**Background**

We sell drive components to builders of small robots and handling machines. They need a 200 W brushless servo motor for a single direct-driven axis, with holding brake, encoder and attached cables. The drive stands in their cabinet. We expect to sell 10,000 motors a year.

**Goals**

- 0.637 Nm rated at 3,000 rpm and 1.91 Nm peak, with a top speed of 4,500 rpm.
- Low cogging for slow path moves.
- The brake holds rated torque with no power.
- 2,000 encoder pulses a turn, plus commutation signals.
- The shaft carries 196 N radially at mid-key and 78 N axially, with a bearing life of 15,000 hours at rated speed.
- A damaged power lead can be changed without opening the motor's bearings.
- A tug or twist on a lead must not reach the joints inside.
- Factory cost below 150 euros, leads included.

**Constraints**

- Machine side: 60 mm square flange, four 5.5 mm holes on a 70 mm circle, pilot 50 h7 x 3. The M5 mounting screws go in from behind.
- Shaft: 14 h6, 30 mm long, with a 5 mm key and an M5 end thread.
- At most 150 mm behind the flange face, and 46 mm from the axis to the top of any cable outlet.
- At most 2 kg with leads.
- Drive: 230 V class, 2 A rated, 6 A peak. Brake relay: 24 V within 10%, 0.5 A. Encoder supply: 5 V, with differential signals.
- Leads of 0.9 m ending in the cabinet cables' round plastic connectors: shell size 13 with nine ways for power, size 17 with 28 ways for feedback.
- Indoor air up to 40 °C, with dust but no coolant or oil at the shaft.

Our own shops and regular suppliers cover machining, forging, presswork, casting, extrusion, powder metal, plastics, rubber, welding, winding, heat treatment, plating, painting, electronics and catalogue parts.

---

**1. What the shaft sees**

200 W at 314 rad/s is 0.637 Nm; the peak is three times that. The radial load acts 18 mm in front of the flange, and the bearings sit 7.2 and 100 mm behind it. The front one carries 196 x 118 / 92.8 = 249 N and the rear one 53 N. Where the 14 mm shaft meets the front bearing seat, 196 N x 18.7 mm over 269 mm³ gives 14 MPa. Even tripled for the notch, that is 42 MPa against a fatigue limit near 250 for C45, so fits and shoulders set the shaft's sizes, not strength.

**2. Three machines in 150 mm**

From the flange come front bearing, motor, brake, rear bearing and encoder. A brake behind the rear bearing would push the code disc from 18 to about 45 mm beyond that bearing's middle, where any tilt of the shaft moves it more. Between the bearings, the brake costs the encoder nothing. The body ends at 134 mm.

Four M3 x 65 screws clamp the front bracket, stator frame and lead bracket to the brake housing. Turned spigots centre the joints. The body's corners are cut back to 19 mm from the axis, so an 8.5 mm M5 head passes with about 1 mm to spare.

**3. Torque from a 28 mm bore**

Peak torque asks 1.91 / 0.014 = 136 N at the bore, or 48 kPa over its 2,815 mm². Ferrite magnets give about a third of neodymium's flux. They would need a stack of some 96 mm instead of 32, and a motor near 200 mm long. We use neodymium arcs 2.5 mm thick.

Twelve teeth each carry one coil of 56 turns, so the wire turns over one tooth only and the heads stay short. Estimates still to be tested are 0.72 Nm at 2 A and 2.0 Nm at 6 A. Rated torque takes about 1.8 A: 3 x 1.8² x 2.4 ohm = 23 W cold, about 31 W hot. Epoxy cast round the coils carries that heat to the iron.

**4. A stack gripped by aluminium**

The frame is shrunk on the stack. Bonding a loose stack would put a glue line in the heat path. The fit is 0.07 to 0.17 mm tight. Heating the frame to 185 °C opens its bore by 53 x 23e-6 x 165 = 0.20 mm, enough to drop it on. It is extruded 6063, since the part has one outline between its turned ends and a casting's pores would be stretched by the fit.

**5. Two rows against cogging**

Eight poles and twelve slots cog every 15°. Two magnet rows set 7.5° apart oppose each other. One rotor core serves both rows: its keyway lies 3.75° beside a pole, and the second core goes on reversed. At 4,500 rpm a 2.4 g magnet pulls outward with 6.5 N, just 0.06 MPa on a bond good for several; glass tape guards it. The air gap over the tape is 0.35 mm.

**6. Bearings that also hold the encoder steady**

The rear 6001 locates the rotor between a shoulder and circlips. The front 6202 slides in its seat, and a wave washer pushes it rearward with 125 N (90 N with all play taken up). This outweighs a 78 N pull, so the code disc keeps its distance from the sensor.

At full push the rear bearing carries 125 + 78 = 203 N axially and 53 N radially, equivalent to about 345 N. With a rating of 5.4 kN, life is (5,400 / 345)³ = 3,800 million turns, or 21,000 hours. The front one lasts longer, at 385 N of 7.7 kN.

**7. A brake that closes by itself**

Six springs of 19 N press an armature on a friction disc, which bears on an end plate in front of it. With one working face the brake would hold 114 N x 0.35 x 16.4 mm = 0.65 Nm, hardly any margin over 0.637. Two faces hold 1.3 Nm, and still meet the rating if friction falls to 0.18.

The coil has 1,070 turns of 0.19 mm wire, about 64 ohm, and takes 0.38 A. The air gap is 0.12 mm. Ground spacers and armature (±0.01) and a skimmed lining (±0.02) keep it between 0.08 and 0.16. At 21.6 V and hot, the coil is estimated to release up to 0.23 mm; this is to be tested.

**8. A built-in encoder**

A complete bought encoder brings its own bearings, housing and coupling. The cost aim speaks against it, as the motor's rear bearing can guide the disc. A 26 mm glass disc with 1,000 lines turns between an LED below and a detector under the board, which doubles the count to 2,000. Line drivers on the board send the signals in pairs. Detector and drivers aren't in the model yet. The disc hub's slotted crown reaches through the board, so the commutation tracks can be phased with the signals live.

**9. Leads joined under covers**

Soldering the power lead to the connection board would mean taking out the stator to change it. Instead, six short wires come through a window and are spliced to the lead under a cover. The feedback lead plugs into the encoder board under the cap.

On each lead a crimped ferrule has a rectangular flange, trapped between ribs in the cover. A rubber bush seals the cable and a beaded gasket seals the cover. In front of its sealed bearing the shaft has just a steel shield: with no coolant there, a lip seal would add drag for nothing.

**Making, at 10,000 a year**

- Brackets, brake housing, cap and encoder base: die-cast A380, with 0.6° of draft on the motor's outside and some 0.5 mm of stock on turned faces.
- Laminations, bearing shield, armature and end plate: stamped; the two brake plates are then ground.
- Rotor cores, brake hub and spacers: pressed and sintered, then ground where they fit or set a gap.
- Covers, insulators, bobbin and dust ring: moulded glass-filled PBT.
- Gaskets and bushes: moulded nitrile.
- Shaft: turned, milled and ground. Brake body and disc hub: turned from bar, with milled features.
- Bought: bearings, magnets, wire, LED, code disc, connectors, circlips, the cap's O-ring and screws.

**Assembly**

1. Build the brake and screw it into its housing.
2. With 24 V on the coil, turn the finished rotor into the floating friction disc. Press in the rear bearing and fit the circlips.
3. Fit the lead bracket with its earth tag, and lay the brake and earth wires in its window.
4. Guide the wound, framed stator over the rotor. The circlips hold the rotor against the magnets' pull.
5. Press on the front bearing, fit the front bracket and tighten the body screws.
6. Fit and phase the encoder, plug in its lead and close the cap.
7. Splice the power lead and close the covers.

For service, two screws open the power splices and four more free the cap.

**Check against the brief**

- Rated torque: 0.72 Nm estimated against 0.637; to be tested.
- Peak torque: 2.0 Nm estimated against 1.91, too close to count as met. A field calculation and a test must settle it, or the stack grow.
- Top speed: estimated 106 V between phases at 4,500 rpm, inside a 230 V drive; to be tested.
- Cogging: to be tested.
- Brake: 1.3 Nm by calculation, met at a friction of 0.35; the lining is to be tested. Current about 0.41 A of 0.5 at 26.4 V (over 64 ohm), met. Release at 21.6 V is to be tested.
- Encoder: 2,000 pulses and commutation tracks by design; the signals are to be tested.
- Shaft loads and life: met by calculation, 21,000 hours of 15,000 asked. The grease's life when hot is to be worked out.
- Length 134 mm (limit 150) and outlets 41 mm from the axis (limit 46): met.
- Mass: about 1.7 kg of 2, met.
- Flange 60 mm, pilot 50 h7 x 3, shaft 14 h6 x 30, leads of 0.9 m, connectors of 9 and 28 ways, and screw access: met.
- Lead change: the splices are reached without opening the bearings. But the phase wires stand just 0.3 mm out of the gasket before their splices, so cutting these off leaves nothing to crimp: missed as drawn. They need some 5 mm of slack inside, and a trial.
- Tug and twist, dust, and 40 °C air: to be tested.
- Cost: not costed; quotes must show it below 150 euros. The built-in encoder, the shared core and insulator, and the cast and sintered pieces serve it.

Weak spots still open:

- The brake has only about 0.11 mm of gap for scatter and wear. Scatter takes 0.04; wear from emergency stops must be worked out.
- With the weakest wave washer, full pull may shift the rotor by up to 0.3 mm. Its maker must guarantee over 78 N at full play.
- The disc runs about 0.5 mm from the detector, before tolerances, which must be added up, bought parts included.
- Nothing insulates the encoder from the motor's heat, and its plug is rated to 105 °C. Its temperature at rated load must be calculated.
- At the tightest shrink fit the frame may pass its guaranteed yield of 170 MPa (0.17 / 53 x 70,000 = 225 MPa at most, away from the screw holes). The stack's tolerance must narrow or the alloy become 6082-T6, which needs a test.
- The shaft shield keeps out coarse dirt, not liquid.

design.py (build123d, millimetres) builds the pieces and their assembly, and ends with product, the parts list, where each made piece names the folder of its shop programs. Its other words: bodies: what moves as one, the first standing still; joins: how the copies of a body hold; joints: a tree, each at 0 in the pose drawn; stops: copies that meet at the end of a range; springs: their two ends; cables: drawn only; order: each copy with the way it comes from, and how far; show: about six seconds of the product at work; in_place: wound, tied or threaded where it sits; yearly: how many are made in a year; spec: the ratings, loads, sizes and flows of such a product; drives: what moves each axis; tools: tool points with their payload; tolerances: datums, sizes and fits that matter, by piece. Part 1 of 3:

FILE: design.py
"""200 W brushless servo motor, 60 mm flange, with holding brake and optical encoder."""

import math

from build123d import *


# The motor's own axes: Z runs rearward from the flange face, X toward the cable outlets, Y up.

# ---- Body outline
SIDE = 60
RELIEF = 19  # from the axis to the walls of the corner reliefs
RELIEF_R = 7
EDGE_R = 2
DRAFT = 0.6  # outside of the castings
CORE_DRAFT, LONG_DRAFT = 2, 1.4  # their cores
STOCK = 0.5  # cast on where a cutter follows
CAST_R = 0.7  # inside corners of the castings
LEAD_IN = 0.4  # chamfer of bores, spigots and seats
PUNCH_LAND = 0.2  # beside the chamfers of sintered pieces
FIT = 0.04  # play of a spigot, on the diameter
FRONT_L, FRAME_L, LEAD_L, HOUSING_L, CAP_L = 19.5, 29, 12.5, 42, 31
FRAME_Z = FRONT_L
LEAD_Z = FRAME_Z + FRAME_L
HOUSING_Z = LEAD_Z + LEAD_L
CAP_Z = HOUSING_Z + HOUSING_L
TAP_DRILL = {2.5: 2.05, 3: 2.5, 5: 4.2}
PITCH = {2.5: 0.45, 3: 0.5, 5: 0.8}
CLEAR = {2.5: 2.9, 3: 3.4}
RUN_OUT = 1.5  # drilled hole beyond a thread

# ---- Front bracket: 60 mm servo flange, pilot 50 h7, four M5 on a 70 mm circle
FLANGE_T, FLANGE_R = 6, 4
MOUNT_R, MOUNT_D = 35, 5.5
PILOT_D, PILOT_H = 50, 3
POCKET_IN, POCKET_OUT, POCKET_FLOOR = 21, 23.7, 2
RIB_W, RIB_SUNK = 4.5, 0.4
SHIELD_D, SHIELD_HOLE, SHIELD_T, SHIELD_SUNK = 38.5, 20, 0.6, 0.8
TIE_R, TIE_ANGLE, TIE_SINK_D = 30, 32, 6.2
TIE_SEAT, TIE_L, TIE_THREAD = 4.5, 65, 9.5  # M3 body screws
FRONT_HOLE = 28
FRONT_WEB = 5
FRONT_BOSS_D, FRONT_BOSS_END = 40.6, 11.5
ROOM_D = 54.2  # cast bore of the brackets
REGISTER_D, REGISTER_L = 55, 2.5  # the brackets centre on the frame's spigots
REGISTER_DEEP = REGISTER_L + 0.3
SHIELD_Z = SHIELD_SUNK - PILOT_H

# ---- Bearings: bore, outside, width and the inner ring's shoulder
FRONT_BEARING = (15, 35, 11, 21.4)  # 6202
REAR_BEARING = (12, 28, 8, 17.1)  # 6001
WAVE_OD, WAVE_ID, WAVE_T, WAVE_H = 34.5, 28, 0.5, 1.7  # 125 N as drawn, 90 N with all play taken up, against the rated thrust of 78 N
BORE_CLIP_T, BORE_GROOVE_D, BORE_GROOVE_W = 1.2, 29.4, 1.3  # DIN 472 28
SHAFT_CLIP_T, SHAFT_GROOVE_D, SHAFT_GROOVE_W = 1, 11.5, 1.1  # DIN 471 12

# ---- Stator: four coils in series a phase, 2.4 ohm, 106 V between phases at 4500 rpm.
# With the magnets at 100 C and the iron saturating, 2 A give 0.72 Nm and 6 A give 2.0 Nm; the rated torque takes 1.8 A and 31 W.
# The wire fills 62% of the lined slot beside the needle's lane.
SLOTS, TURNS, STATOR_TURN = 12, 56, 15  # a slot faces the wire window
FRAME_BORE, STATOR_D, STATOR_BORE = 53, 53.1, 28  # shrink fit
FRAME_BAND, STATOR_BAND = 0.01, (-0.02, 0.06)  # the bore plus or minus, the sheets from and to; the hot frame still grips the smallest stack
FRAME_HOLE, FRAME_STOP = 51.8, 1  # the stack stops on a shoulder; its other end is free
FRAME_SWELL, FRAME_LEAD_IN = 0.09, 0.3  # the spigots grow by the first when the frame is shrunk on
SHEET_T, SHEETS = 0.5, 64
TOOTH_W, SLOT_OPEN, SLOT_R = 4.2, 2.2, 0.8
SLOT_NECK, SLOT_TOP, SLOT_FLOOR = 14.8, 15.7, 23.8  # from the axis
WELDS, WELD_D = 4, 2  # grooves behind the teeth keep the seams under the frame's seat
PEGS, PEG_R, PEG_HOLE, PEG_D, PEG_L = 4, 24.6, 1.6, 1.5, 1.5  # holes for the stacking pins, which then locate the insulators
LINER_T, LINER_LIP = 0.25, 1.1  # one film lines the whole slot and turns in under the tooth tips
INSULATOR_D, INSULATOR_BORE, INSULATOR_T = 51.2, 28.6, 1
SADDLE_H, SADDLE_R = 2, 1  # the wire turns over a rounded saddle; the liners stand out as far
FENCE_IN, FENCE_H = 24.1, 4.9
GUARD_AT, GUARD_T, GUARD_H = 15.25, 1.3, 3.7
COIL_IN, COIL_OUT, COIL_HEADS, NEEDLE_LANE, WIRE_D = 16.05, 22.9, (1.6, 2.5), 1.6, 0.425
TERMINAL_AT, TERMINAL_SIDE, TERMINAL_W, TERMINAL_L = 24.35, 1.5, 0.6, 5  # the needle ties each coil off on two square pins
TERMINAL_SEAT, TERMINAL_DEEP, TERMINAL_BORE, TERMINAL_HOLE = 3.9, 2, 0.76, 1  # only the pins' corners cut into the insulator
TAB_ANGLE, TAB_W, TAB_H, TAB_PLAY = 45, 3, 2.6, 0.1  # three tabs lead the board in before the pins enter
RESIN_BORE = 28.8
RESIN_RELIEF_D, RESIN_RELIEF = 36, 0.6  # room for the front bearing's outer ring, which the wave washer pushes rearward
RING_D, RING_BORE, RING_T = 51.4, 28.6, 1.2  # connection board
PHASE_R, PHASE_HOLE = 16.2, 1.25
STACK_L = SHEETS * SHEET_T
STACK_Z = FRAME_Z - REGISTER_L + FRAME_STOP
RING_Z = STACK_Z + STACK_L + FENCE_H
SLOT_PITCH = 360 / SLOTS

# ---- Rotor: eight poles in two staggered rows
SHAFT_D, SHAFT_OUT = 14, 30  # 14 h6
KEY_W, KEY_L, KEY_DEEP, KEY_FROM_END = 5, 20, 3, 2  # DIN 6885 A
KEY_PRESS = 0.02  # keyways P9
KEY_ANGLE = 235
END_THREAD, END_THREAD_L, END_SINK_D = 5, 12, 9.5
PRESS, HUB_PRESS, BEARING_PRESS = 0.026, 0.03, 0.01  # interference between ground faces; the cores sit on 17 H6/p5, the brake hub has no key
COLLAR_D, NECK_D, TAIL_D = 20, 16.5, 14.4
STUB_D, STUB_L, STUB_THREAD = 8, 9.5, 8
CENTRE_D = 4  # 60 degree centre in the rear end
CENTRE_DEEP = CENTRE_D / 2 * math.sqrt(3)
POLES, ROWS, STAGGER = 8, 2, 7.5
CORE_D, CORE_BORE, CORE_RIB_W, CORE_RIB_H = 22, 17, 1.5, 0.8
CORE_KEY_W, CORE_KEY_L, CORE_KEY_DEEP, CORE_KEY_FROM_END = 2, 20, 1.2, 1  # DIN 6885 A; it sets the stagger
CORE_KEYWAY_W, CORE_KEYWAY_DEEP = 2.05, 0.9
MAGNET_T, MAGNET_GAP, WRAP_T = 2.5, 1.6, 0.15
CORE_L = STACK_L / ROWS

# ---- Lead bracket
WEB_AT, WEB_HOLE = 11.3, 30  # the earthed web keeps over 2 mm from the solder joints
WAY_AT, WAY_L, WAY_W, WAY_R = 21.5, 6.5, 14, 3  # a closed way through the web keeps the brake and earth wires off the rotor
SPIGOT_D, SPIGOT_L = 54, 2
WINDOW_END, WINDOW_W, WINDOW_R = 10.8, 11, 2.5  # open to the front, so that wires are laid in, not threaded
COVER_SCREW_AT = 6
SIDE_DEEP = 8  # windows and threads in the outlet side go right through the wall
EARTH_AT, EARTH_TURN = (15.2, -13.7), 56
TAG_T, TAG_L, LOCK_WASHER = 0.3, 10.5, (7, 3.2, 0.5)

# ---- Brake housing
HOUSING_ROOM_D, FLOOR_AT, WALL_T = 53.2, 33, 4
SHOULDER_T, SHOULDER_HOLE = 2, 24
REAR_BOSS_D, REAR_BOSS_H = 33, 5.5
SEAL_D, SEAL_H, WELL_D = 52, 3.5, 47.6  # spigot for the cap
SEAL_GROOVE_D, SEAL_GROOVE_W, SEAL_GROOVE_AT = 50.4, 1.4, 0.9  # for O-ring 50 x 1
ORING_BORE, ORING_CORD = 50, 1
LUG_W, LUG_ANGLE, LUG_THREAD = 6, 15, 5.5
SAVER_R, SAVER_D, SAVER_DEEP, LOBE_ANGLE = 29.6, 4.4, 12, 30  # cored pockets that lighten the lobes
REAR_BEARING_Z = HOUSING_Z + FLOOR_AT + SHOULDER_T
CLIP_Z = REAR_BEARING_Z + REAR_BEARING[2]
STUB_Z = CLIP_Z + 3

# ---- Brake: six springs of 19 N on two faces at a radius of 16.4 hold 1.3 Nm at a friction of 0.35, twice the rating.
# At 21.6 V and 120 C the coil overcomes their 114 N up to a gap of 0.23, which leaves 0.11 for scatter and wear. The backlash is 1.3 degrees.
BRAKE_TURNS, BRAKE_WIRE = 1070, 0.19
BRAKE_D, BRAKE_BORE, BRAKE_L, BRAKE_SEAT = 50, 15.5, 18.8, 1.5
GROOVE_IN, GROOVE_OUT, GROOVE_DEEP = 12, 18, 15
WIRE_SLOT_W, WIRE_SLOT_DEEP, WIRE_NOTCH_AT = 5, 9, 21.5
BRAKE_R, SPACER_ANGLE, SPRING_ANGLE = 21.2, 60, 30  # circle of spacers and springs
FIXING_R, FIXING_ANGLE, BRAKE_THREAD = 20.4, 105, 7
SPRINGS, SPRING_D, SPRING_WIRE, SPRING_FREE, SPRING_COILS = 6, 4, 0.6, 16.2, 9
SPRING_HOLE, SPRING_DEEP = 4.3, 11
AIR_GAP, ARMATURE_T, LINING_T, PLATE_T = 0.12, 2.8, 3.5, 1.8  # plates and spacers are ground, the lining is skimmed
GROUND_BAND, LINING_BAND = 0.01, 0.02  # plus or minus, on the thicknesses that set the air gap
ARMATURE_HOLE, PLATE_HOLE = 15.5, 30
LINING_D, LINING_IN, LINING_RELIEF = 35, 30.6, 0.3  # it bears on its rim only, and clears the spacers wherever their screws leave them
LINING_BOSS_D, LINING_BOSS_L, LINING_LEAD_IN = 29, 2.5, 0.8  # the boss lengthens its grip on the hub, and floats 0.5 at most in the end plate
SPACER_D, SPACER_BORE, SLIDE_PLAY = 6.3, 3.2, 0.2
HUB_FLATS, HUB_R, HUB_BORE, HUB_L = 19, 2, 14.5, 6.8
HUB_PLAY, HUB_GAP = 0.1, 0.8  # in the friction disc, and to the armature
BOBBIN_L, BOBBIN_WALL, BOBBIN_PLAY = 14.4, 0.9, 0.15
SPACER_L = AIR_GAP + ARMATURE_T + LINING_T
BRAKE_Z = HOUSING_Z + FLOOR_AT - BRAKE_L
ARMATURE_Z = BRAKE_Z - AIR_GAP - ARMATURE_T
LINING_Z = ARMATURE_Z - LINING_T
PLATE_Z = LINING_Z - PLATE_T
HUB_Z = ARMATURE_Z - HUB_GAP - HUB_L

# ---- Encoder: 1000 lines of 69 um pitch, doubled in the sensor to 2000 pulses a turn. The collimated beam blurs them by 15 um on its way to the chip.
BASE_D, BASE_T, BASE_SWING = 48, 3.5, 10
POST_R, POST_D, POST_H, POST_ANGLE, POST_THREAD = 20.7, 5, 11, 60, 5.5
CHANNEL_W, CHANNEL_DEEP, KEY_SLOT_ANGLE = 4, 1.8, 215
DUST_D, DUST_WALL, DUST_HOLE, DUST_SPIGOT = 35.5, 1.2, 13, 1.2
DUST_H = POST_H - 0.3  # the board bears on the posts alone
LED_R, LED_ANGLE, LED_D, LED_FLANGE_D, LED_SEAT, LED_SOCKET_H = 11, 90, 4.7, 5.4, 2.6, 6.2  # TO-46 can
LED_FLANGE_T, LED_CAN_L, LED_LENS_D, LED_LENS_H = 0.4, 4.4, 4, 1.1
DISC_D, DISC_BORE, DISC_T, DISC_UNDER_BOARD = 26, 11.6, 1, 1.7  # chrome side to the sensor; the bore has play, for centring the tracks optically as it is bonded
SENSOR_BAND = 0.03  # plus or minus, on the faces that set the disc's gap to the sensor, which is 0.5 with the rotor pushed against its circlip
DISC_HUB_D, DISC_FLANGE_D, DISC_FLANGE_T, DISC_HUB_GRIP = 12, 15, 1.2, 6
CROWN_D, CROWN_BORE, CROWN_SLOT_W, CROWN_SLOT_DEEP = 9, 6, 2, 1.5  # the hub's slotted crown reaches through the board, for the phasing key
BOARD_D, BOARD_HOLE, BOARD_T, BOARD_FLAT, BOARD_SCREW_HOLE = 48, 9.8, 1.6, 17, 2.7
HEADER_AT, PLUG_SIZE = 13.2, (5.4, 17, 3.2)  # Molex Pico-Clasp, 15 ways
LED_PAD_R = 21
REACH_W, REACH_AT = 7, 21.7  # notches in the board let a driver reach the base screws for phasing
BASE_Z = CAP_Z + SEAL_H
DUST_Z = BASE_Z + BASE_T
BOARD_Z = DUST_Z + POST_H
DISC_Z = BOARD_Z - DISC_UNDER_BOARD - DISC_T
DISC_HUB_Z = STUB_Z + STUB_L - DISC_HUB_GRIP
DISC_HUB_L = DISC_Z + DISC_T + 0.2 - DISC_HUB_Z
CROWN_END = BOARD_Z + BOARD_T + 0.4 - DISC_HUB_Z

# ---- Encoder cap
COLLAR_L, CAP_INSET, CAP_EDGE_R = 6, 0.5, 1.2
CAP_TOP, CAP_ROOM_D = 2.5, 51.2
CAP_SCREW_R, CAP_SCREW_ANGLE, CAP_SINK_D, CAP_SINK, CAP_THREAD = 28.7, 60, 5.3, 3, 8
CAP_FLAT, CAP_WINDOW_AT, CAP_WINDOW_L, CAP_WINDOW_W, CAP_SLEEVE_L = 29, 15.5, 6.5, 9, 4

# ---- Cable outlets: front end, length, height, shoulder and screw of each cover
COVER_W, COVER_EAR_H, COVER_TOP_W = 30, 4.8, 17
COVER_SCREW_SIDE, COVER_SEAT, COVER_SINK_D = 10, 2.5, 6.2
COVER_WALL, COVER_ROOM_W, COVER_ROOM_H = 2, 11, 8.8
FOOT_D, FOOT_H = 6, 1  # the screws clamp through two feet, which squeeze the gasket's bead by a fifth
BEAD_W, BEAD_H, BEAD_IN = 1, 1.25, 0.5
POWER_Z, POWER_L, POWER_H, POWER_SHOULDER = 43, 18, 10, 12
FEEDBACK_Z, FEEDBACK_L, FEEDBACK_H, FEEDBACK_SHOULDER, FEEDBACK_EDGE_R = 111, 13, 11, 13, 1
POWER_SCREW = LEAD_Z + COVER_SCREW_AT - POWER_Z
FEEDBACK_SCREW = FEEDBACK_L / 2
GASKET_T, SLEEVE_T, SLEEVE_L = 0.8, 0.8, 3  # the gasket's sleeve lines the wire window
CABLE_D, BUSH_D, BUSH_NOSE, BUSH_NOSE_D = 7, 8.6, 1.5, 9.8
BUSH_COLLAR, BUSH_GRIP, BUSH_SQUEEZE = 1, 0.4, 0.3
FERRULE_D, FERRULE_L, FERRULE_FLANGE = 7.8, 3.3, (10.4, 8.4, 0.8)  # crimped on the jacket
ANCHOR_AT, ANCHOR_SLOT, ANCHOR_RIB, ANCHOR_OPEN = 4.5, 1.1, 0.85, 8.3  # two pairs of ribs in the cover trap its flange against pull, push and twist
JACKET_END = COVER_WALL + BUSH_COLLAR + FERRULE_L
SPLICE_D, SPLICE_L, SPLICE_PITCH, SPLICE_TILT = 2.8, 5, 3.2, 45  # six under the power cover join the lead to the motor's wires
SPLICE_BARREL_D, SPLICE_BORE, SPLICE_BARREL_L = 1.8, 1.2, 2.6  # the sleeve overhangs the barrel, so neighbours are over 3 mm of creepage apart
SPLICE_ROWS = ((32.9, 53.2), (35.2, 55.5))  # x and z of the phases' row, and of the row for earth and brake
SEALANT_SIZE = (10.8, 10.4, 2.4)  # a dab of sealant keeps the splices from shaking and chafing

# ---- Round plastic connectors (AMP CPC), shell size 13 for power and 17 for feedback
POWER_SHELL = dict(thread=22, flange=29, waist=22, neck=19.05, shell=24.5, tail=18, length=68, pin=1.6, turns=2)
FEEDBACK_SHELL = dict(thread=28.6, flange=34, waist=25, neck=23.8, shell=29, tail=21, length=82, pin=1, turns=6)
SHROUD_L, SHELL_FLANGE_T, BACKSHELL_AT, SHELL_THREAD_L = 12, 2.5, 25, 7
SHELL_RIBS, SHELL_RIB_L, SHELL_RIB = 6, 12, 2
INSERT_AT, PIN_OUT = 10.5, 7.5
INSERT_L, BARREL, PIN_GRIP = 14, 0.8, 0.012  # the grip as a part of the barrel's diameter
BARREL_AT, BARREL_L = 1.5, 9.5  # each barrel lies wholly inside a cavity of its own
CLAMP_L, CLAMP_SEAT, CLAMP_SCREW_D, CLAMP_SCREW_L = 8, 3.2, 2.9, 9.5
POWER_WAYS = [(-1, -1), (-1, 0), (-1, 1), (1, -1), (1, 0), (1, 1)]  # U, V, W; brake, earth, brake; the empty middle row parts them by 6 mm
POWER_PINS = [(3.8 * x, 3.8 * y) for x, y in POWER_WAYS]
SIGNAL_ROWS, SIGNAL_TURN = ((-1.5, 3), (-0.5, 6), (0.5, 5), (1.5, 2)), -24
SIGNAL_PINS = [tuple(Vector(3.3 * (k - (count - 1) / 2), 3.6 * row).rotate(Axis.Z, SIGNAL_TURN))[:2] for row, count in SIGNAL_ROWS for k in range(count)]
POWER_MOUTH, POWER_AIM = (206, 114, 40.1), (-2, 26)  # place; bearing and rise
FEEDBACK_MOUTH, FEEDBACK_AIM = (91, 47, 53.1), (-72, 30)

# ---- The two leads of 0.9 m as they lie, from outlet to connector
POWER_RUN = [
    (-36, 33.5, 32.5), (-38.5, 27, 40.5), (-40, 26, 55), (-35.5, 33.5, 71.5), (-25, 44, 83), (-9.5, 53.5, 87.5), (6.5, 63, 89.5), (23.5, 71, 87.5),
    (39.5, 76.5, 80), (52.5, 81, 67), (60.5, 87, 51.5), (64, 99, 37.5), (64.5, 113, 29.5), (63.5, 126.5, 25.5), (63, 139, 24), (59, 156, 16.5),
    (55, 174.5, 12.5), (45.5, 191.5, 10.5), (28, 199.5, 4.5), (7, 198, 3.5), (-10, 185.5, 3.5), (-18.5, 164.5, 3.5), (-8, 144.5, 3.5), (15, 141, 3.5),
    (32.5, 157, 3.5), (39, 179.5, 3.5), (56, 195, 3.5), (78, 193.5, 3.5), (92.5, 179, 3.5), (99.5, 162, 4), (100.5, 144, 7), (96.5, 129, 16),
    (89.5, 116, 27), (80.5, 103.5, 38), (74.5, 89.5, 49.5), (66.5, 74, 54), (57, 64.5, 42.5), (55.5, 70.5, 25), (64, 80.5, 12.5), (81.5, 87, 10.5),
    (98, 95.5, 11.5), (112.5, 107, 9), (129.5, 114, 6.5),
]
FEEDBACK_RUN = [
    (-36.5, 101.5, 29.5), (-41, 91.5, 31), (-43, 78, 37), (-40, 67.5, 52), (-30, 64, 67.5), (-15, 67.5, 78), (2.5, 74, 81), (20.5, 79, 78),
    (38, 82.5, 72), (50.5, 88, 59), (51.5, 85, 41.5), (48, 69, 33), (48, 50.5, 37), (51.5, 32.5, 37.5), (65.5, 25, 28.5), (76.5, 33, 16), (83, 49, 8),
    (83, 67.5, 4.5), (79.5, 86, 3.5), (82.5, 104.5, 4.5), (85.5, 120.5, 12.5), (85, 121.5, 30.5), (85, 107.5, 43.5), (78.5, 94, 55), (71, 78.5, 62),
    (67, 63, 54.5), (64, 65, 36.5), (58.5, 79.5, 27), (52, 97, 25.5), (53, 114.5, 20), (67, 126.5, 18.5), (78.5, 140, 25), (87, 160.5, 25),
    (89, 183, 27.5), (76.5, 202.5, 21), (57, 207, 5), (31.5, 208, 5), (8, 201.5, 10.5), (-4, 179.5, 10), (5.5, 157, 9), (26, 146.5, 11),
    (47, 141.5, 7.5), (64.5, 129, 8.5),
]
TIE_AT, TIE_AIM = (65.5, 126.5, 22), (75, 0)
TIE_BUNDLE, TIE_W, TIE_T = 14.5, 3.6, 1.1


def polar(radius, angle):
    return radius * math.cos(math.radians(angle)), radius * math.sin(math.radians(angle))


def lean(height, angle):
    return height * math.tan(math.radians(angle))


def outline(inset=0):
    """The body's section: a square with four relieved corners."""
    side, relief = SIDE - 2 * inset, RELIEF - inset
    with BuildSketch() as face:
        Rectangle(side, side)
        with GridLocations(2 * relief + SIDE, 2 * relief + SIDE, 2, 2):
            RectangleRounded(SIDE, SIDE, RELIEF_R + inset, mode=Mode.SUBTRACT)
        fillet([v for v in face.vertices() if max(abs(v.X), abs(v.Y)) > side / 2 - 0.01], EDGE_R - inset)
    return face.sketch


def half_section(points):
    """A profile of (radius, z) points, to be revolved about Z; a third number rounds that corner."""
    with BuildSketch(Plane.XZ) as face:
        Polygon(*[point[:2] for point in points], align=None)
        for r, z, rounding in [point for point in points if len(point) == 3]:
            fillet(face.vertices().sort_by_distance((r, z, 0))[0], rounding)
    return face.sketch


def bore_section(points):
    """The room inside a profile of (radius, z) points."""
    return half_section([(0, points[0][1]), *points, (0, points[-1][1])])


def tapped_hole(d, depth):
    """A blind thread from z = 0 downward, with its tap drill's run-out and point."""
    drill, end = TAP_DRILL[d] / 2, depth + RUN_OUT
    with BuildPart() as hole:
        revolve(half_section([(0, 0), (d / 2, 0), (d / 2, -depth), (drill, -depth), (drill, -end), (0, -end - lean(drill, 20))]), Axis.Z)
    return hole.part


def facing_front(z):
    return Location((0, 0, z), (180, 0, 0))


def outlet_side(x, z):
    """The side that carries the outlets: its own x runs rearward, its own z outward."""
    return Plane((x, 0, z), x_dir=(0, 0, 1), z_dir=(1, 0, 0))


# ======== Housing

FRONT_SEAT_R = FRONT_BEARING[1] / 2 + 0.01  # H7, the outer ring slides
FRONT_INSIDE = [(REGISTER_D / 2 + FRAME_LEAD_IN, FRONT_L), (REGISTER_D / 2, FRONT_L - FRAME_LEAD_IN), (REGISTER_D / 2, FRONT_L - REGISTER_DEEP)]
FRONT_SEAT = [(FRONT_SEAT_R + LEAD_IN, FRONT_BOSS_END), (FRONT_SEAT_R, FRONT_BOSS_END - LEAD_IN), (FRONT_SEAT_R, 0)]
FRONT_PILOT = [(PILOT_D / 2 - 0.3, -PILOT_H), (PILOT_D / 2, 0.3 - PILOT_H), (PILOT_D / 2, 0)]
FRONT_RECESS = [(SHIELD_D / 2 + 0.05, -PILOT_H), (SHIELD_D / 2 + 0.05, SHIELD_Z + SHIELD_T)]


def front_casting():
    back, nose = FRONT_L + STOCK, -PILOT_H - STOCK
    with BuildPart() as casting:
        with BuildSketch(Plane.XY.offset(-STOCK)):
            RectangleRounded(SIDE, SIDE, FLANGE_R)
        extrude(amount=FLANGE_T + STOCK, taper=DRAFT)
        extrude(Pos(Z=FLANGE_T) * outline(lean(FLANGE_T + STOCK, DRAFT)), amount=back - FLANGE_T, taper=DRAFT)
        with BuildSketch(Plane.XY.offset(-STOCK)):  # pilot
            Circle(PILOT_D / 2 + STOCK)
        extrude(amount=-PILOT_H, taper=CORE_DRAFT)
        seat, boss, room = FRONT_SEAT_R - STOCK / 2, FRONT_BOSS_D / 2, ROOM_D / 2
        boss_foot, room_foot = boss + lean(FRONT_BOSS_END - FRONT_WEB, CORE_DRAFT), room - lean(back - FRONT_WEB, CORE_DRAFT)
        recess, floor = SHIELD_D / 2 - STOCK, SHIELD_Z + SHIELD_T - STOCK
        revolve(bore_section([
            (recess + 0.1, nose), (recess, floor, CAST_R), (FRONT_HOLE / 2, floor), (FRONT_HOLE / 2 + 0.1, STOCK),
            (seat - lean(FRONT_BOSS_END, CORE_DRAFT), STOCK, CAST_R), (seat, FRONT_BOSS_END), (boss, FRONT_BOSS_END),
            (boss_foot, FRONT_WEB, 2 * CAST_R), (room_foot, FRONT_WEB, 2 * CAST_R), (room, back),
        ]), Axis.Z, mode=Mode.SUBTRACT)
        slope = lean(POCKET_FLOOR - nose, 3)
        revolve(half_section([(POCKET_IN, nose), (POCKET_OUT, nose), (POCKET_OUT - slope, POCKET_FLOOR, CAST_R), (POCKET_IN + slope, POCKET_FLOOR, CAST_R)]), Axis.Z, mode=Mode.SUBTRACT)
        with BuildSketch(Plane.XY.offset(POCKET_FLOOR + STOCK)):  # ribs that part the groove into four pockets
            with PolarLocations((POCKET_IN + POCKET_OUT) / 2, 4, 45):
                Rectangle(POCKET_OUT - POCKET_IN + 1, RIB_W + 2 * slope)
        extrude(amount=RIB_SUNK - PILOT_H - POCKET_FLOOR - STOCK, taper=3)
        with BuildSketch(Plane.XY.offset(-STOCK)):  # cored recesses for the body screws' heads
            with PolarLocations(TIE_R, 4, TIE_ANGLE):
                Circle(TIE_SINK_D / 2 - STOCK)
        extrude(amount=TIE_SEAT, taper=3, mode=Mode.SUBTRACT)
    return casting.part


def make_front_bracket():
    with BuildPart() as bracket:
        add(front_casting())
        split(bisect_by=Plane.XY.offset(FRONT_L), keep=Keep.BOTTOM)
        split(bisect_by=Plane.XY.offset(-PILOT_H), keep=Keep.TOP)
        revolve(half_section([*FRONT_PILOT, (SIDE, 0), (SIDE, -PILOT_H)]), Axis.Z, mode=Mode.SUBTRACT)
        for profile in (FRONT_INSIDE, FRONT_SEAT, FRONT_RECESS):
            revolve(bore_section(profile), Axis.Z, mode=Mode.SUBTRACT)
        with PolarLocations(MOUNT_R, 4, 45):
            Hole(MOUNT_D / 2)
        with PolarLocations(TIE_R, 4, TIE_ANGLE), Locations(facing_front(0)):
            CounterBoreHole(CLEAR[3] / 2, TIE_SINK_D / 2, TIE_SEAT)
    return bracket.part


def washer(outer, inner, thickness):
    with BuildPart() as ring:
        with BuildSketch():
            Circle(outer / 2)
            Circle(inner / 2, mode=Mode.SUBTRACT)
        extrude(amount=thickness)
    return ring.part


def make_bearing_shield():
    return washer(SHIELD_D, SHIELD_HOLE, SHIELD_T)


FRAME_END, FRAME_SPIGOT_R = FRAME_L + REGISTER_L, (REGISTER_D - FIT - FRAME_SWELL) / 2
FRAME_INSIDE = [(FRAME_BORE / 2 + FRAME_LEAD_IN, FRAME_END), (FRAME_BORE / 2, FRAME_END - FRAME_LEAD_IN), (FRAME_BORE / 2, FRAME_STOP - REGISTER_L)]
FRAME_FRONT = [(FRAME_SPIGOT_R - FRAME_LEAD_IN, -REGISTER_L), (FRAME_SPIGOT_R, FRAME_LEAD_IN - REGISTER_L), (FRAME_SPIGOT_R, 0)]
FRAME_REAR = [(r, FRAME_L - z) for r, z in FRAME_FRONT]


def make_stator_frame():
    with BuildPart() as frame:
        extrude(outline(), amount=FRAME_L)
        for spigot in (FRAME_FRONT, FRAME_REAR):
            revolve(bore_section(spigot), Axis.Z)
        Hole(FRAME_HOLE / 2)
        revolve(bore_section(FRAME_INSIDE), Axis.Z, mode=Mode.SUBTRACT)
        with PolarLocations(TIE_R, 4, TIE_ANGLE):
            Hole(CLEAR[3] / 2)
    return frame.part


def register(d, depth, lead_in):
    """The bore at a casting's front face, which centres it."""
    return [(d / 2 + lead_in, 0), (d / 2, lead_in), (d / 2, depth)]


LEAD_END = LEAD_L + SPIGOT_L
LEAD_MOUTH = register(REGISTER_D, REGISTER_DEEP, FRAME_LEAD_IN)
LEAD_SPIGOT = [((SPIGOT_D - FIT) / 2 - LEAD_IN, LEAD_END), ((SPIGOT_D - FIT) / 2, LEAD_END - LEAD_IN), ((SPIGOT_D - FIT) / 2, LEAD_L)]


def lead_casting():
    with BuildPart() as casting:
        extrude(Pos(Z=-STOCK) * outline(), amount=LEAD_L + 2 * STOCK, taper=DRAFT)
        with BuildSketch(Plane.XY.offset(LEAD_L + STOCK)):  # spigot
            Circle(SPIGOT_D / 2 + STOCK)
        extrude(amount=SPIGOT_L, taper=CORE_DRAFT)
        foot = ROOM_D / 2 - lean(WEB_AT, CORE_DRAFT)
        revolve(bore_section([(ROOM_D / 2, -STOCK), (foot, WEB_AT, 2 * CAST_R)]), Axis.Z, mode=Mode.SUBTRACT)
        with BuildSketch(Plane.XY.offset(WEB_AT)):  # for the rotor, and for the brake and earth wires
            Circle(WEB_HOLE / 2)
            with Locations((WAY_AT, 0)):
                RectangleRounded(WAY_L, WAY_W, WAY_R)
        extrude(amount=LEAD_END + STOCK - WEB_AT, taper=3, mode=Mode.SUBTRACT)
    return casting.part


def make_lead_bracket():
    with BuildPart() as bracket:
        add(lead_casting())
        split(bisect_by=Plane.XY, keep=Keep.TOP)
        split(bisect_by=Plane.XY.offset(LEAD_END), keep=Keep.BOTTOM)
        revolve(bore_section(LEAD_MOUTH), Axis.Z, mode=Mode.SUBTRACT)
        revolve(half_section([*LEAD_SPIGOT, (SIDE, LEAD_L), (SIDE, LEAD_END)]), Axis.Z, mode=Mode.SUBTRACT)
        with Locations(EARTH_AT):  # M3
            Hole(3 / 2)
        with PolarLocations(TIE_R, 4, TIE_ANGLE):
            Hole(CLEAR[3] / 2)
        with BuildSketch(outlet_side(SIDE / 2, 0)):  # wire window, and M3 for the cover
            RectangleRounded(2 * WINDOW_END, WINDOW_W, WINDOW_R)
            with Locations((COVER_SCREW_AT, 0)), GridLocations(0, 2 * COVER_SCREW_SIDE, 1, 2):
                Circle(3 / 2)
        extrude(amount=-SIDE_DEEP, mode=Mode.SUBTRACT)
    return bracket.part


SEAL_END, BOSS_END = HOUSING_L + SEAL_H, HOUSING_L + REAR_BOSS_H
SEAT_AT = FLOOR_AT + SHOULDER_T
REAR_SEAT_R = REAR_BEARING[1] / 2
HOUSING_MOUTH = register(SPIGOT_D, SPIGOT_L + 0.3, LEAD_IN)
HOUSING_FLOOR = [((BRAKE_D + FIT) / 2 + LEAD_IN, FLOOR_AT - BRAKE_SEAT), ((BRAKE_D + FIT) / 2, FLOOR_AT - BRAKE_SEAT + LEAD_IN), ((BRAKE_D + FIT) / 2, FLOOR_AT)]
HOUSING_SEAT = [(REAR_SEAT_R + LEAD_IN, BOSS_END), (REAR_SEAT_R, BOSS_END - LEAD_IN), (REAR_SEAT_R, SEAT_AT)]
HOUSING_OUTSIDE = [
    ((REAR_BOSS_D - FIT) / 2 - LEAD_IN, BOSS_END), ((REAR_BOSS_D - FIT) / 2, BOSS_END - LEAD_IN), ((REAR_BOSS_D - FIT) / 2, SEAL_END),
    ((SEAL_D - FIT) / 2 - LEAD_IN, SEAL_END), ((SEAL_D - FIT) / 2, SEAL_END - LEAD_IN), ((SEAL_D - FIT) / 2, HOUSING_L),
]


def housing_casting():
    back, well_floor = HOUSING_L + STOCK, FLOOR_AT + WALL_T
    with BuildPart() as casting:
        extrude(Pos(Z=-STOCK) * outline(), amount=back + STOCK, taper=DRAFT)
        step, floor = FLOOR_AT - BRAKE_SEAT, FLOOR_AT - STOCK
        revolve(bore_section([
            (HOUSING_ROOM_D / 2, -STOCK), (HOUSING_ROOM_D / 2 - lean(step, LONG_DRAFT), step), (BRAKE_D / 2 - STOCK, step), (BRAKE_D / 2 - STOCK - 0.1, floor, CAST_R),
        ]), Axis.Z, mode=Mode.SUBTRACT)
        with BuildSketch(Plane.XY.offset(back)):
            with PolarLocations(SAVER_R, 4, LOBE_ANGLE):
                Circle(SAVER_D / 2)
        extrude(amount=-SAVER_DEEP, taper=3, mode=Mode.SUBTRACT)
        revolve(bore_section([  # cap spigot and bearing boss
            (SEAL_D / 2 + STOCK, back), (SEAL_D / 2 + STOCK - 0.1, SEAL_END + STOCK), (REAR_BOSS_D / 2 + STOCK - 0.1, SEAL_END + STOCK), (REAR_BOSS_D / 2 + STOCK - 0.2, BOSS_END + STOCK),
        ]), Axis.Z)
        top, slope = SEAL_END + STOCK, lean(SEAL_END - well_floor, CORE_DRAFT)
        boss = REAR_BOSS_D / 2 + STOCK - 0.1
        revolve(half_section([(boss, top), (WELL_D / 2, top), (WELL_D / 2 - slope, well_floor, 0.3), (boss + slope, well_floor, 0.3)]), Axis.Z, mode=Mode.SUBTRACT)
        with BuildSketch(Plane.XY.offset(well_floor)):  # three lugs that carry the encoder base
            with PolarLocations((boss + WELL_D / 2) / 2, 3, LUG_ANGLE):
                Rectangle(WELL_D / 2 - boss + 2, LUG_W)
        extrude(amount=top - well_floor, taper=CORE_DRAFT)
        seat = REAR_SEAT_R - STOCK / 2
        revolve(bore_section([
            (seat, BOSS_END + STOCK), (seat - lean(BOSS_END - SEAT_AT, CORE_DRAFT), SEAT_AT + STOCK, CAST_R), (SHOULDER_HOLE / 2 + 0.1, SEAT_AT + STOCK), (SHOULDER_HOLE / 2, floor),
        ]), Axis.Z, mode=Mode.SUBTRACT)
    return casting.part


def make_brake_housing():
    with BuildPart() as housing:
        add(housing_casting())
        split(bisect_by=Plane.XY, keep=Keep.TOP)
        split(bisect_by=Plane.XY.offset(BOSS_END), keep=Keep.BOTTOM)
        for profile in (HOUSING_MOUTH, HOUSING_FLOOR, HOUSING_SEAT):
            revolve(bore_section(profile), Axis.Z, mode=Mode.SUBTRACT)
        revolve(half_section([*HOUSING_OUTSIDE, (SIDE, HOUSING_L), (SIDE, BOSS_END)]), Axis.Z, mode=Mode.SUBTRACT)
        with BuildSketch(Plane.XY.offset(SEAT_AT + REAR_BEARING[2])):  # circlip groove
            Circle(BORE_GROOVE_D / 2)
        extrude(amount=BORE_GROOVE_W, mode=Mode.SUBTRACT)
        with BuildSketch(Plane.XY.offset(HOUSING_L + SEAL_GROOVE_AT)):  # O-ring groove
            Circle(SEAL_D / 2)
            Circle(SEAL_GROOVE_D / 2, mode=Mode.SUBTRACT)
        extrude(amount=SEAL_GROOVE_W, mode=Mode.SUBTRACT)
        with PolarLocations(TIE_R, 4, TIE_ANGLE), Locations(facing_front(0)):
            add(tapped_hole(3, TIE_THREAD), mode=Mode.SUBTRACT)
        with Locations((0, 0, HOUSING_L)), PolarLocations(CAP_SCREW_R, 4, CAP_SCREW_ANGLE):
            add(tapped_hole(2.5, CAP_THREAD), mode=Mode.SUBTRACT)
        with Locations((0, 0, SEAL_END)), PolarLocations(POST_R, 3, LUG_ANGLE):
            add(tapped_hole(2.5, LUG_THREAD), mode=Mode.SUBTRACT)
        with PolarLocations(FIXING_R, 3, FIXING_ANGLE):
            Hole(CLEAR[3] / 2)
    return housing.part


CAP_MOUTH = [(SEAL_D / 2 + LEAD_IN, 0), (SEAL_D / 2, 2 * LEAD_IN), (SEAL_D / 2, SEAL_H + 0.3)]
CAP_SCREW_AT = FEEDBACK_Z + FEEDBACK_SCREW - CAP_Z
CAP_FLAT_FROM, CAP_FLAT_TO = FEEDBACK_Z - CAP_Z - BUSH_NOSE, FEEDBACK_Z - CAP_Z + FEEDBACK_L + 0.5


def cap_casting():
    with BuildPart() as casting:
        extrude(Pos(Z=-STOCK) * outline(), amount=COLLAR_L + STOCK, taper=DRAFT)
        extrude(Pos(Z=COLLAR_L) * outline(CAP_INSET), amount=CAP_L - COLLAR_L, taper=DRAFT)
        fillet(casting.faces().sort_by(Axis.Z)[-1].edges(), CAP_EDGE_R)
        with BuildSketch(Plane.XY.offset(-STOCK)):
            Circle(CAP_ROOM_D / 2)
        extrude(amount=CAP_L - CAP_TOP + STOCK, taper=CORE_DRAFT, mode=Mode.SUBTRACT)
        fillet(casting.faces().filter_by(Plane.XY).sort_by(Axis.Z)[-2].edges(), 2 * CAST_R)
        with BuildSketch(Plane.XY.offset(CAP_L)):  # cored recesses for the screws' heads
            with PolarLocations(CAP_SCREW_R, 4, CAP_SCREW_ANGLE):
                Circle(CAP_SINK_D / 2 - STOCK)
        extrude(amount=STOCK - CAP_SINK, taper=3, mode=Mode.SUBTRACT)
    return casting.part


def make_encoder_cap():
    with BuildPart() as cap:
        add(cap_casting())
        split(bisect_by=Plane.XY, keep=Keep.TOP)
        revolve(bore_section(CAP_MOUTH), Axis.Z, mode=Mode.SUBTRACT)
        with Locations((0, 0, CAP_L)), PolarLocations(CAP_SCREW_R, 4, CAP_SCREW_ANGLE):
            CounterBoreHole(CLEAR[2.5] / 2, CAP_SINK_D / 2, CAP_SINK)
        with BuildSketch(outlet_side(CAP_FLAT, (CAP_FLAT_FROM + CAP_FLAT_TO) / 2)):  # seat of the outlet cover
            Rectangle(CAP_FLAT_TO - CAP_FLAT_FROM, SIDE)
        extrude(amount=SIDE / 2 - CAP_FLAT, mode=Mode.SUBTRACT)
        with BuildSketch(outlet_side(CAP_FLAT, 0)):  # wire window, and M3 for the cover
            with Locations((CAP_WINDOW_AT, 0)):
                RectangleRounded(CAP_WINDOW_L, CAP_WINDOW_W, WINDOW_R)
            with Locations((CAP_SCREW_AT, 0)), GridLocations(0, 2 * COVER_SCREW_SIDE, 1, 2):
                Circle(3 / 2)
        extrude(amount=-SIDE_DEEP, mode=Mode.SUBTRACT)
    return cap.part


# ======== Cable outlets: x runs rearward from the cover's front end, z outward from its gasket

def arch(x, width):
    """The section of a cable bush, flat below and round above."""
    with BuildSketch(Plane.YZ.offset(x)) as face:
        with Locations((0, BUSH_D / 2)):
            Circle(width / 2)
        Rectangle(width, BUSH_D / 2, align=(Align.CENTER, Align.MIN))
        Rectangle(width, BUSH_D, align=(Align.CENTER, Align.MAX), mode=Mode.SUBTRACT)
    return face.sketch


def outlet_cover(length, height, shoulder, screw, edge=0):
    pocket = screw - COVER_SINK_D / 2 - 1.3 - COVER_WALL
    with BuildPart() as cover:
        with BuildSketch():
            with Locations((length / 2, 0)):
                RectangleRounded(length, COVER_W, 1.5)
        extrude(amount=height, taper=1)
        with BuildSketch(Plane.YZ):  # sloping flanks over two ears
            Polygon((COVER_TOP_W / 2, height), (shoulder, COVER_EAR_H), (COVER_W / 2, COVER_EAR_H), (COVER_W / 2, height), align=None)
            mirror(about=Plane.YZ)
        extrude(amount=length, mode=Mode.SUBTRACT)
        fillet(cover.faces().sort_by(Axis.Z)[-1].edges().filter_by(Axis.X), 2)
        if edge:
            fillet([e for e in cover.edges() if e.center().Z > COVER_EAR_H + 1 and e.bounding_box().size.X < 1], edge)
        with BuildSketch():  # room for the wires, with the ribs that trap the ferrule's flange
            with Locations((length / 2, 0)):
                RectangleRounded(length - 2 * COVER_WALL, COVER_ROOM_W, 0.5)
            with Locations((ANCHOR_AT, 0)), GridLocations(ANCHOR_SLOT + ANCHOR_RIB, ANCHOR_OPEN + COVER_ROOM_W, 2, 2):
                Rectangle(ANCHOR_RIB, COVER_ROOM_W, mode=Mode.SUBTRACT)
        extrude(amount=COVER_ROOM_H, taper=1, mode=Mode.SUBTRACT)
        extrude(arch(0, BUSH_D), amount=COVER_WALL + 0.5, mode=Mode.SUBTRACT)
        if pocket > 2:
            with BuildSketch():  # the long cover's flanks are cored from below
                with Locations((COVER_WALL + pocket / 2, 0)), GridLocations(0, COVER_ROOM_W + 7, 1, 2):
                    RectangleRounded(pocket, 4, 0.8)
            extrude(amount=COVER_EAR_H, taper=2, mode=Mode.SUBTRACT)
        with BuildSketch():
            with Locations((screw, 0)), GridLocations(0, 2 * COVER_SCREW_SIDE, 1, 2):
                Circle(FOOT_D / 2)
        extrude(amount=-FOOT_H, taper=3)
        with BuildSketch(Plane.XY.offset(height)):  # screw recesses
            with Locations((screw, 0)), GridLocations(0, 2 * COVER_SCREW_SIDE, 1, 2):
                Circle(COVER_SINK_D / 2)
        extrude(amount=COVER_SEAT - height, taper=1, mode=Mode.SUBTRACT)
        with Locations((screw, 0)), GridLocations(0, 2 * COVER_SCREW_SIDE, 1, 2):
            Hole(CLEAR[3] / 2)
    return cover.part


def make_power_cover():
    return outlet_cover(POWER_L, POWER_H, POWER_SHOULDER, POWER_SCREW)


def make_feedback_cover():
    return outlet_cover(FEEDBACK_L, FEEDBACK_H, FEEDBACK_SHOULDER, FEEDBACK_SCREW, FEEDBACK_EDGE_R)


def outlet_gasket(length, screw, window_at, window_l, window_w, sleeve):
    with BuildPart() as gasket:
        with BuildSketch():
            with Locations((length / 2, 0)):
                RectangleRounded(length, COVER_W, 1.5)
            with Locations((screw, 0)), GridLocations(0, 2 * COVER_SCREW_SIDE, 1, 2):
                Circle(FOOT_D / 2 + 0.15, mode=Mode.SUBTRACT)
        extrude(amount=GASKET_T)
        with BuildSketch():  # bead, under the cover's wall
            with Locations((length / 2, 0)):
                RectangleRounded(length - 2 * BEAD_IN, COVER_ROOM_W + 2 * BEAD_W + 0.4, 2 * BEAD_W)
                RectangleRounded(length - 2 * (BEAD_IN + BEAD_W), COVER_ROOM_W + 0.4, BEAD_W, mode=Mode.SUBTRACT)
        extrude(amount=BEAD_H)
        with BuildSketch():
            with Locations((window_at, 0)):
                RectangleRounded(window_l, window_w, WINDOW_R)
        extrude(amount=-sleeve)
        with BuildSketch():
            with Locations((window_at, 0)):
                RectangleRounded(window_l - 2 * SLEEVE_T, window_w - 2 * SLEEVE_T, WINDOW_R - SLEEVE_T)
        extrude(amount=sleeve, both=True, mode=Mode.SUBTRACT)
    return gasket.part


def make_power_gasket():
    length = WINDOW_END - REGISTER_DEEP
    return outlet_gasket(POWER_L, POWER_SCREW, LEAD_Z + WINDOW_END - length / 2 - POWER_Z, length, WINDOW_W, SLEEVE_L)


def make_feedback_gasket():
    return outlet_gasket(FEEDBACK_L, FEEDBACK_SCREW, CAP_Z + CAP_WINDOW_AT - FEEDBACK_Z, CAP_WINDOW_L, CAP_WINDOW_W, CAP_SLEEVE_L)


def make_cable_bush():
    with BuildPart() as bush:
        extrude(arch(-BUSH_NOSE, BUSH_NOSE_D), amount=BUSH_NOSE - 0.1)
        extrude(arch(-BUSH_NOSE, BUSH_D + BUSH_SQUEEZE), amount=BUSH_NOSE + COVER_WALL)
        with BuildSketch(Plane.YZ.offset(COVER_WALL)):  # the collar lies between the cover's wall and its ribs
            with Locations((0, COVER_ROOM_H / 2)):
                RectangleRounded(COVER_ROOM_W - 0.6, COVER_ROOM_H, 0.8)
        extrude(amount=BUSH_COLLAR)
        with Locations(Plane.YZ), Locations((0, BUSH_D / 2)):
            Hole((CABLE_D - BUSH_GRIP) / 2)
    return bush.part


# ======== Stator

def slot_side(x):
    """Half the width of the slot that lies along X."""
    return lean(x, SLOT_PITCH / 2) - TOOTH_W / 2 / math.cos(math.radians(SLOT_PITCH / 2))


SLOT_HALF = [(STATOR_BORE / 2 - 1, SLOT_OPEN / 2), (SLOT_NECK, SLOT_OPEN / 2), (SLOT_TOP, slot_side(SLOT_TOP)), (SLOT_FLOOR, slot_side(SLOT_FLOOR))]


def slot_section():
    """The slot that lies along X."""
    with BuildSketch() as slot:
        Polygon(*[(x, -y) for x, y in SLOT_HALF], *SLOT_HALF[::-1], align=None)
        fillet(slot.vertices().group_by(Axis.X)[-1], SLOT_R)
    return slot.sketch


def slotted_ring(outside, bore):
    with BuildSketch() as face:
        Circle(outside / 2)
        Circle(bore / 2, mode=Mode.SUBTRACT)
        with PolarLocations(0, SLOTS, SLOT_PITCH / 2):
            add(slot_section(), mode=Mode.SUBTRACT)
    return face.sketch


def make_lamination():
    with BuildPart() as sheet:
        extrude(slotted_ring(STATOR_D, STATOR_BORE), amount=SHEET_T)
        with PolarLocations(STATOR_D / 2, WELDS, SLOT_PITCH):
            Hole(WELD_D / 2)
        with PolarLocations(PEG_R, PEGS):
            Hole(PEG_HOLE / 2)
    return sheet.part


CLAD_L = STACK_L + 2 * SADDLE_H
LIP_ANGLE = math.degrees(math.atan2(slot_side(SLOT_TOP) - SLOT_OPEN / 2, SLOT_TOP - SLOT_NECK))
LINER_HALF = [tuple(a - b for a, b in zip(SLOT_HALF[2], polar(LINER_LIP, LIP_ANGLE))), *SLOT_HALF[2:]]


def make_slot_liner():
    """In the slot on X, about the middle of the stack."""
    with BuildPart() as liner:
        with BuildSketch():
            with BuildLine():
                FilletPolyline(*[(x, -y) for x, y in LINER_HALF], *LINER_HALF[::-1], radius=SLOT_R)
                offset(amount=LINER_T, side=Side.LEFT)
            make_face()
        extrude(amount=CLAD_L / 2, both=True)
    return liner.part


TERMINALS = [Rot(Z=k * SLOT_PITCH) * Pos(TERMINAL_AT, side * TERMINAL_SIDE) for k in range(SLOTS) for side in (-1, 1)]
FENCE_OUT = INSULATOR_D / 2

def make_end_insulator():
    """A plate on the end of the stack, with a saddle, a guard and a seat for two terminal pins over each tooth."""
    with BuildPart() as saddle:
        with Locations((GUARD_AT + GUARD_T / 2, 0)):
            Box(FENCE_IN - GUARD_AT - GUARD_T, TOOTH_W, SADDLE_H, align=(Align.MIN, Align.CENTER, Align.MIN))
        fillet(saddle.edges().filter_by(Axis.X).group_by(Axis.Z)[-1], SADDLE_R)
    with BuildPart() as insulator:
        extrude(slotted_ring(INSULATOR_D, INSULATOR_BORE), amount=INSULATOR_T)
        with PolarLocations(0, SLOTS):
            add(saddle.part)
        slope = lean(FENCE_H - INSULATOR_T, 1)
        revolve(half_section([(FENCE_IN, INSULATOR_T), (FENCE_OUT, INSULATOR_T), (FENCE_OUT - slope, FENCE_H), (FENCE_IN + slope, FENCE_H)]), Axis.Z)
        with BuildSketch(Plane.XY.offset(FENCE_H)):  # room for the wire's wraps under the board
            with PolarLocations(TERMINAL_AT, SLOTS):
                Rectangle(4, 2 * TERMINAL_SIDE + 2.2)
        extrude(amount=TERMINAL_SEAT - FENCE_H, mode=Mode.SUBTRACT)
        with BuildSketch(Plane.XY.offset(INSULATOR_T)):  # seats of the terminal pins
            with PolarLocations(COIL_OUT + 1.1, SLOTS):
                Rectangle(2, TOOTH_W)
        extrude(amount=TERMINAL_SEAT - INSULATOR_T)
        with BuildSketch(Plane.XY.offset(INSULATOR_T)):  # guards keep the coils out of the bore
            with PolarLocations(GUARD_AT, SLOTS):
                Rectangle(GUARD_T, TOOTH_W)
        extrude(amount=GUARD_H - INSULATOR_T)
        with BuildSketch(Plane.XY.offset(FENCE_H)):  # tabs for the board
            with PolarLocations((FENCE_IN + FENCE_OUT) / 2, 3, TAB_ANGLE):
                RectangleRounded(1.2, TAB_W, 0.5)
        extrude(amount=TAB_H, taper=2)
        with PolarLocations(PEG_R, PEGS):
            Cylinder(PEG_D / 2, PEG_L, align=(Align.CENTER, Align.CENTER, Align.MAX))
        with Locations((0, 0, TERMINAL_SEAT)), Locations(*TERMINALS):
            Cylinder(TERMINAL_BORE / 2, TERMINAL_DEEP, align=(Align.CENTER, Align.CENTER, Align.MAX), mode=Mode.SUBTRACT)
    return insulator.part


def coil_body():
    """The winding of the tooth on X, about the middle of the stack."""
    with BuildPart() as coil:
        for x, head in zip((COIL_IN, COIL_OUT), COIL_HEADS):
            with BuildSketch(Plane.YZ.offset(x)):
                RectangleRounded(2 * lean(x, SLOT_PITCH / 2) - NEEDLE_LANE / math.cos(math.radians(SLOT_PITCH / 2)), CLAD_L + 2 * head, head)
        loft()
        Box(2 * SIDE, TOOTH_W + 2 * LINER_T, CLAD_L, mode=Mode.SUBTRACT)
    return coil.part


def make_stator_coil():
    with BuildPart() as coil:
        add(coil_body())
        with BuildSketch(Plane.XY.offset(STACK_L / 2 + TERMINAL_SEAT)):  # start and end of the wire, each wrapped round its pin
            with GridLocations(0, 2 * TERMINAL_SIDE, 1, 2):
                with Locations((TERMINAL_AT, 0)):
                    Rectangle(TERMINAL_AT - COIL_OUT + 0.5, WIRE_D, align=(Align.MAX, Align.CENTER))
                    RectangleRounded(TERMINAL_W + 2 * WIRE_D, TERMINAL_W + 2 * WIRE_D, WIRE_D)
                    Rectangle(TERMINAL_W, TERMINAL_W, mode=Mode.SUBTRACT)
        extrude(amount=WIRE_D)
    return coil.part


def make_terminal_pin():
    with BuildPart() as pin:
        Box(TERMINAL_W, TERMINAL_W, TERMINAL_L, align=(Align.CENTER, Align.CENTER, Align.MIN))
        chamfer(pin.edges().filter_by(Plane.XY), 0.15)
    return pin.part


def make_stator_resin():
    """Cast round the winding, about the middle of the stack. It is drawn in the slots and over the coil heads, but not round the terminals."""
    with BuildPart() as resin:
        with BuildSketch():
            with PolarLocations(0, SLOTS, SLOT_PITCH / 2):
                add(slot_section())
            Circle(RESIN_BORE / 2, mode=Mode.SUBTRACT)
        extrude(amount=CLAD_L / 2, both=True)
        with Locations((0, 0, CLAD_L / 2), facing_front(-CLAD_L / 2)):
            add(washer(2 * COIL_OUT - 0.2, 2 * COIL_IN + 0.2, FENCE_H - SADDLE_H))
        with BuildSketch(Plane.XY.offset(-STACK_L / 2 - FENCE_H)):  # relief for the front bearing
            Circle(RESIN_RELIEF_D / 2)
        extrude(amount=RESIN_RELIEF, mode=Mode.SUBTRACT)
        with PolarLocations(0, SLOTS, SLOT_PITCH / 2):
            add(make_slot_liner(), mode=Mode.SUBTRACT)
        with PolarLocations(0, SLOTS):
            add(coil_body(), mode=Mode.SUBTRACT)
    return resin.solids().sort_by(SortBy.VOLUME)[-1]


PHASE_ANGLES = (-SLOT_PITCH, 0, SLOT_PITCH)


def make_connection_board():
    with BuildPart() as board:
        add(washer(RING_D, RING_BORE, RING_T))
        with BuildSketch():  # notches for the insulator's tabs
            with PolarLocations(FENCE_IN + 2, 3, STATOR_TURN + TAB_ANGLE):
                RectangleRounded(4, TAB_W + 2 * TAB_PLAY, 0.6)
        extrude(amount=RING_T, mode=Mode.SUBTRACT)
        with Locations(Rot(Z=STATOR_TURN)), Locations(*TERMINALS):
            Hole(TERMINAL_HOLE / 2)
        with Locations(*[polar(PHASE_R, angle) for angle in PHASE_ANGLES]):
            Hole(PHASE_HOLE / 2)
    return board.part


# ======== Rotor

SHAFT_END = STUB_Z + STUB_L
SHAFT_STEPS = [  # diameter, from, to, and whether it is a ground seat
    (SHAFT_D, -SHAFT_OUT, WAVE_H - 1, True),
    (FRONT_BEARING[0] + BEARING_PRESS, WAVE_H - 1, WAVE_H + FRONT_BEARING[2], True),
    (COLLAR_D, WAVE_H + FRONT_BEARING[2], STACK_Z, False),
    (CORE_BORE + PRESS, STACK_Z, STACK_Z + STACK_L, True),
    (NECK_D, STACK_Z + STACK_L, HUB_Z, False),
    (HUB_BORE + HUB_PRESS, HUB_Z, HUB_Z + HUB_L, True),
    (TAIL_D, HUB_Z + HUB_L, REAR_BEARING_Z, False),
    (REAR_BEARING[0] + BEARING_PRESS, REAR_BEARING_Z, STUB_Z, True),
    (STUB_D - 0.01, STUB_Z, SHAFT_END, True),
]
KEY_Z = KEY_FROM_END + KEY_L / 2 - SHAFT_OUT
KEYS = [  # middle, length and width of each key; the radius of its seat, and the depth of its keyway
    (KEY_Z, KEY_L, KEY_W, SHAFT_D / 2, KEY_DEEP),
    (STACK_Z + STACK_L - CORE_KEY_FROM_END - CORE_KEY_L / 2, CORE_KEY_L, CORE_KEY_W, (CORE_BORE + PRESS) / 2, CORE_KEY_DEEP),
]


def shaft_profile(stock=0):
    """The stepped outline from front to rear: seats have a lead-in, shoulders a broken edge; stock lies on the seats."""
    points, radii = [], [0, *[d / 2 + stock * seat for d, _, _, seat in SHAFT_STEPS], 0]
    for k, (_, start, end, seat) in enumerate(SHAFT_STEPS):
        r, edge = radii[k + 1], LEAD_IN if seat else LEAD_IN / 2
        before, after = (rise if rise < 1.5 * edge else edge for rise in (r - radii[k], r - radii[k + 2]))
        points += [(r - before, start), (r, start + edge)] if before > 0 else [(r, start)]
        points += [(r, end - edge), (r - after, end)] if after > 0 else [(r, end)]
    return [p for p, q in zip(points, [None, *points]) if q is None or math.dist(p, q) > 0.001]


def make_shaft():
    with BuildPart() as shaft:
        revolve(bore_section(shaft_profile()), Axis.Z)
        with BuildSketch(Plane.XY.offset(CLIP_Z)):  # circlip groove
            Circle(COLLAR_D / 2)
            Circle(SHAFT_GROOVE_D / 2, mode=Mode.SUBTRACT)
        extrude(amount=SHAFT_GROOVE_W, mode=Mode.SUBTRACT)
        for middle, length, width, radius, deep in KEYS:
            with BuildSketch(outlet_side(radius, middle)):
                SlotOverall(length, width - KEY_PRESS)
            extrude(amount=-deep, mode=Mode.SUBTRACT)
        with Locations(facing_front(-SHAFT_OUT)):
            add(tapped_hole(END_THREAD, END_THREAD_L), mode=Mode.SUBTRACT)
            Cone(0, END_SINK_D / 2, END_SINK_D / 2, align=(Align.CENTER, Align.CENTER, Align.MAX), mode=Mode.SUBTRACT)
        with Locations((0, 0, SHAFT_END)):
            add(tapped_hole(3, STUB_THREAD), mode=Mode.SUBTRACT)
            Cone(0, CENTRE_D / 2, CENTRE_DEEP, align=(Align.CENTER, Align.CENTER, Align.MAX), mode=Mode.SUBTRACT)
    return shaft.part


def core_section():
    with BuildSketch() as face:
        Circle(CORE_D / 2)
        with PolarLocations(CORE_D / 2, POLES, 180 / POLES):  # ribs space the magnets
            RectangleRounded(2 * CORE_RIB_H, CORE_RIB_W, 0.3)
    return face.sketch


def core_keyway():
    """Half the stagger beside a pole: the second core goes on the other way round."""
    with BuildSketch() as face:
        with PolarLocations(CORE_BORE / 2, 1, STAGGER / 2):
            RectangleRounded(2 * CORE_KEYWAY_DEEP, CORE_KEYWAY_W, 0.15)
    return face.sketch


def pressed_bore(d, length):
    """Its chamfers end in a land, for the punches' sake."""
    end = [(d / 2 + PUNCH_LAND + LEAD_IN, 0), (d / 2 + PUNCH_LAND, LEAD_IN), (d / 2, LEAD_IN)]
    return [*end, *[(r, length - z) for r, z in end[::-1]]]


def make_rotor_core(bore=CORE_BORE):
    with BuildPart() as core:
        extrude(core_section(), amount=CORE_L)
        revolve(bore_section(pressed_bore(bore, CORE_L)), Axis.Z, mode=Mode.SUBTRACT)
        extrude(core_keyway(), amount=CORE_L, mode=Mode.SUBTRACT)
    return core.part


def make_magnet():
    with BuildPart() as magnet:
        with BuildSketch():
            Circle(CORE_D / 2 + MAGNET_T)
            Circle(CORE_D / 2, mode=Mode.SUBTRACT)
            apex = MAGNET_GAP / 2 / math.sin(math.pi / POLES)
            Polygon((apex, 0), (apex + CORE_D, -lean(CORE_D, 180 / POLES)), (apex + CORE_D, lean(CORE_D, 180 / POLES)), align=None, mode=Mode.INTERSECT)
        extrude(amount=CORE_L)
    return magnet.part


def make_magnet_wrap():
    return washer(CORE_D + 2 * (MAGNET_T + WRAP_T), CORE_D + 2 * MAGNET_T, STACK_L)


# ======== Brake

BRAKE_OUTSIDE = [(BRAKE_D / 2 - LEAD_IN, 0), (BRAKE_D / 2, LEAD_IN), (BRAKE_D / 2, BRAKE_L - LEAD_IN), (BRAKE_D / 2 - LEAD_IN, BRAKE_L)]
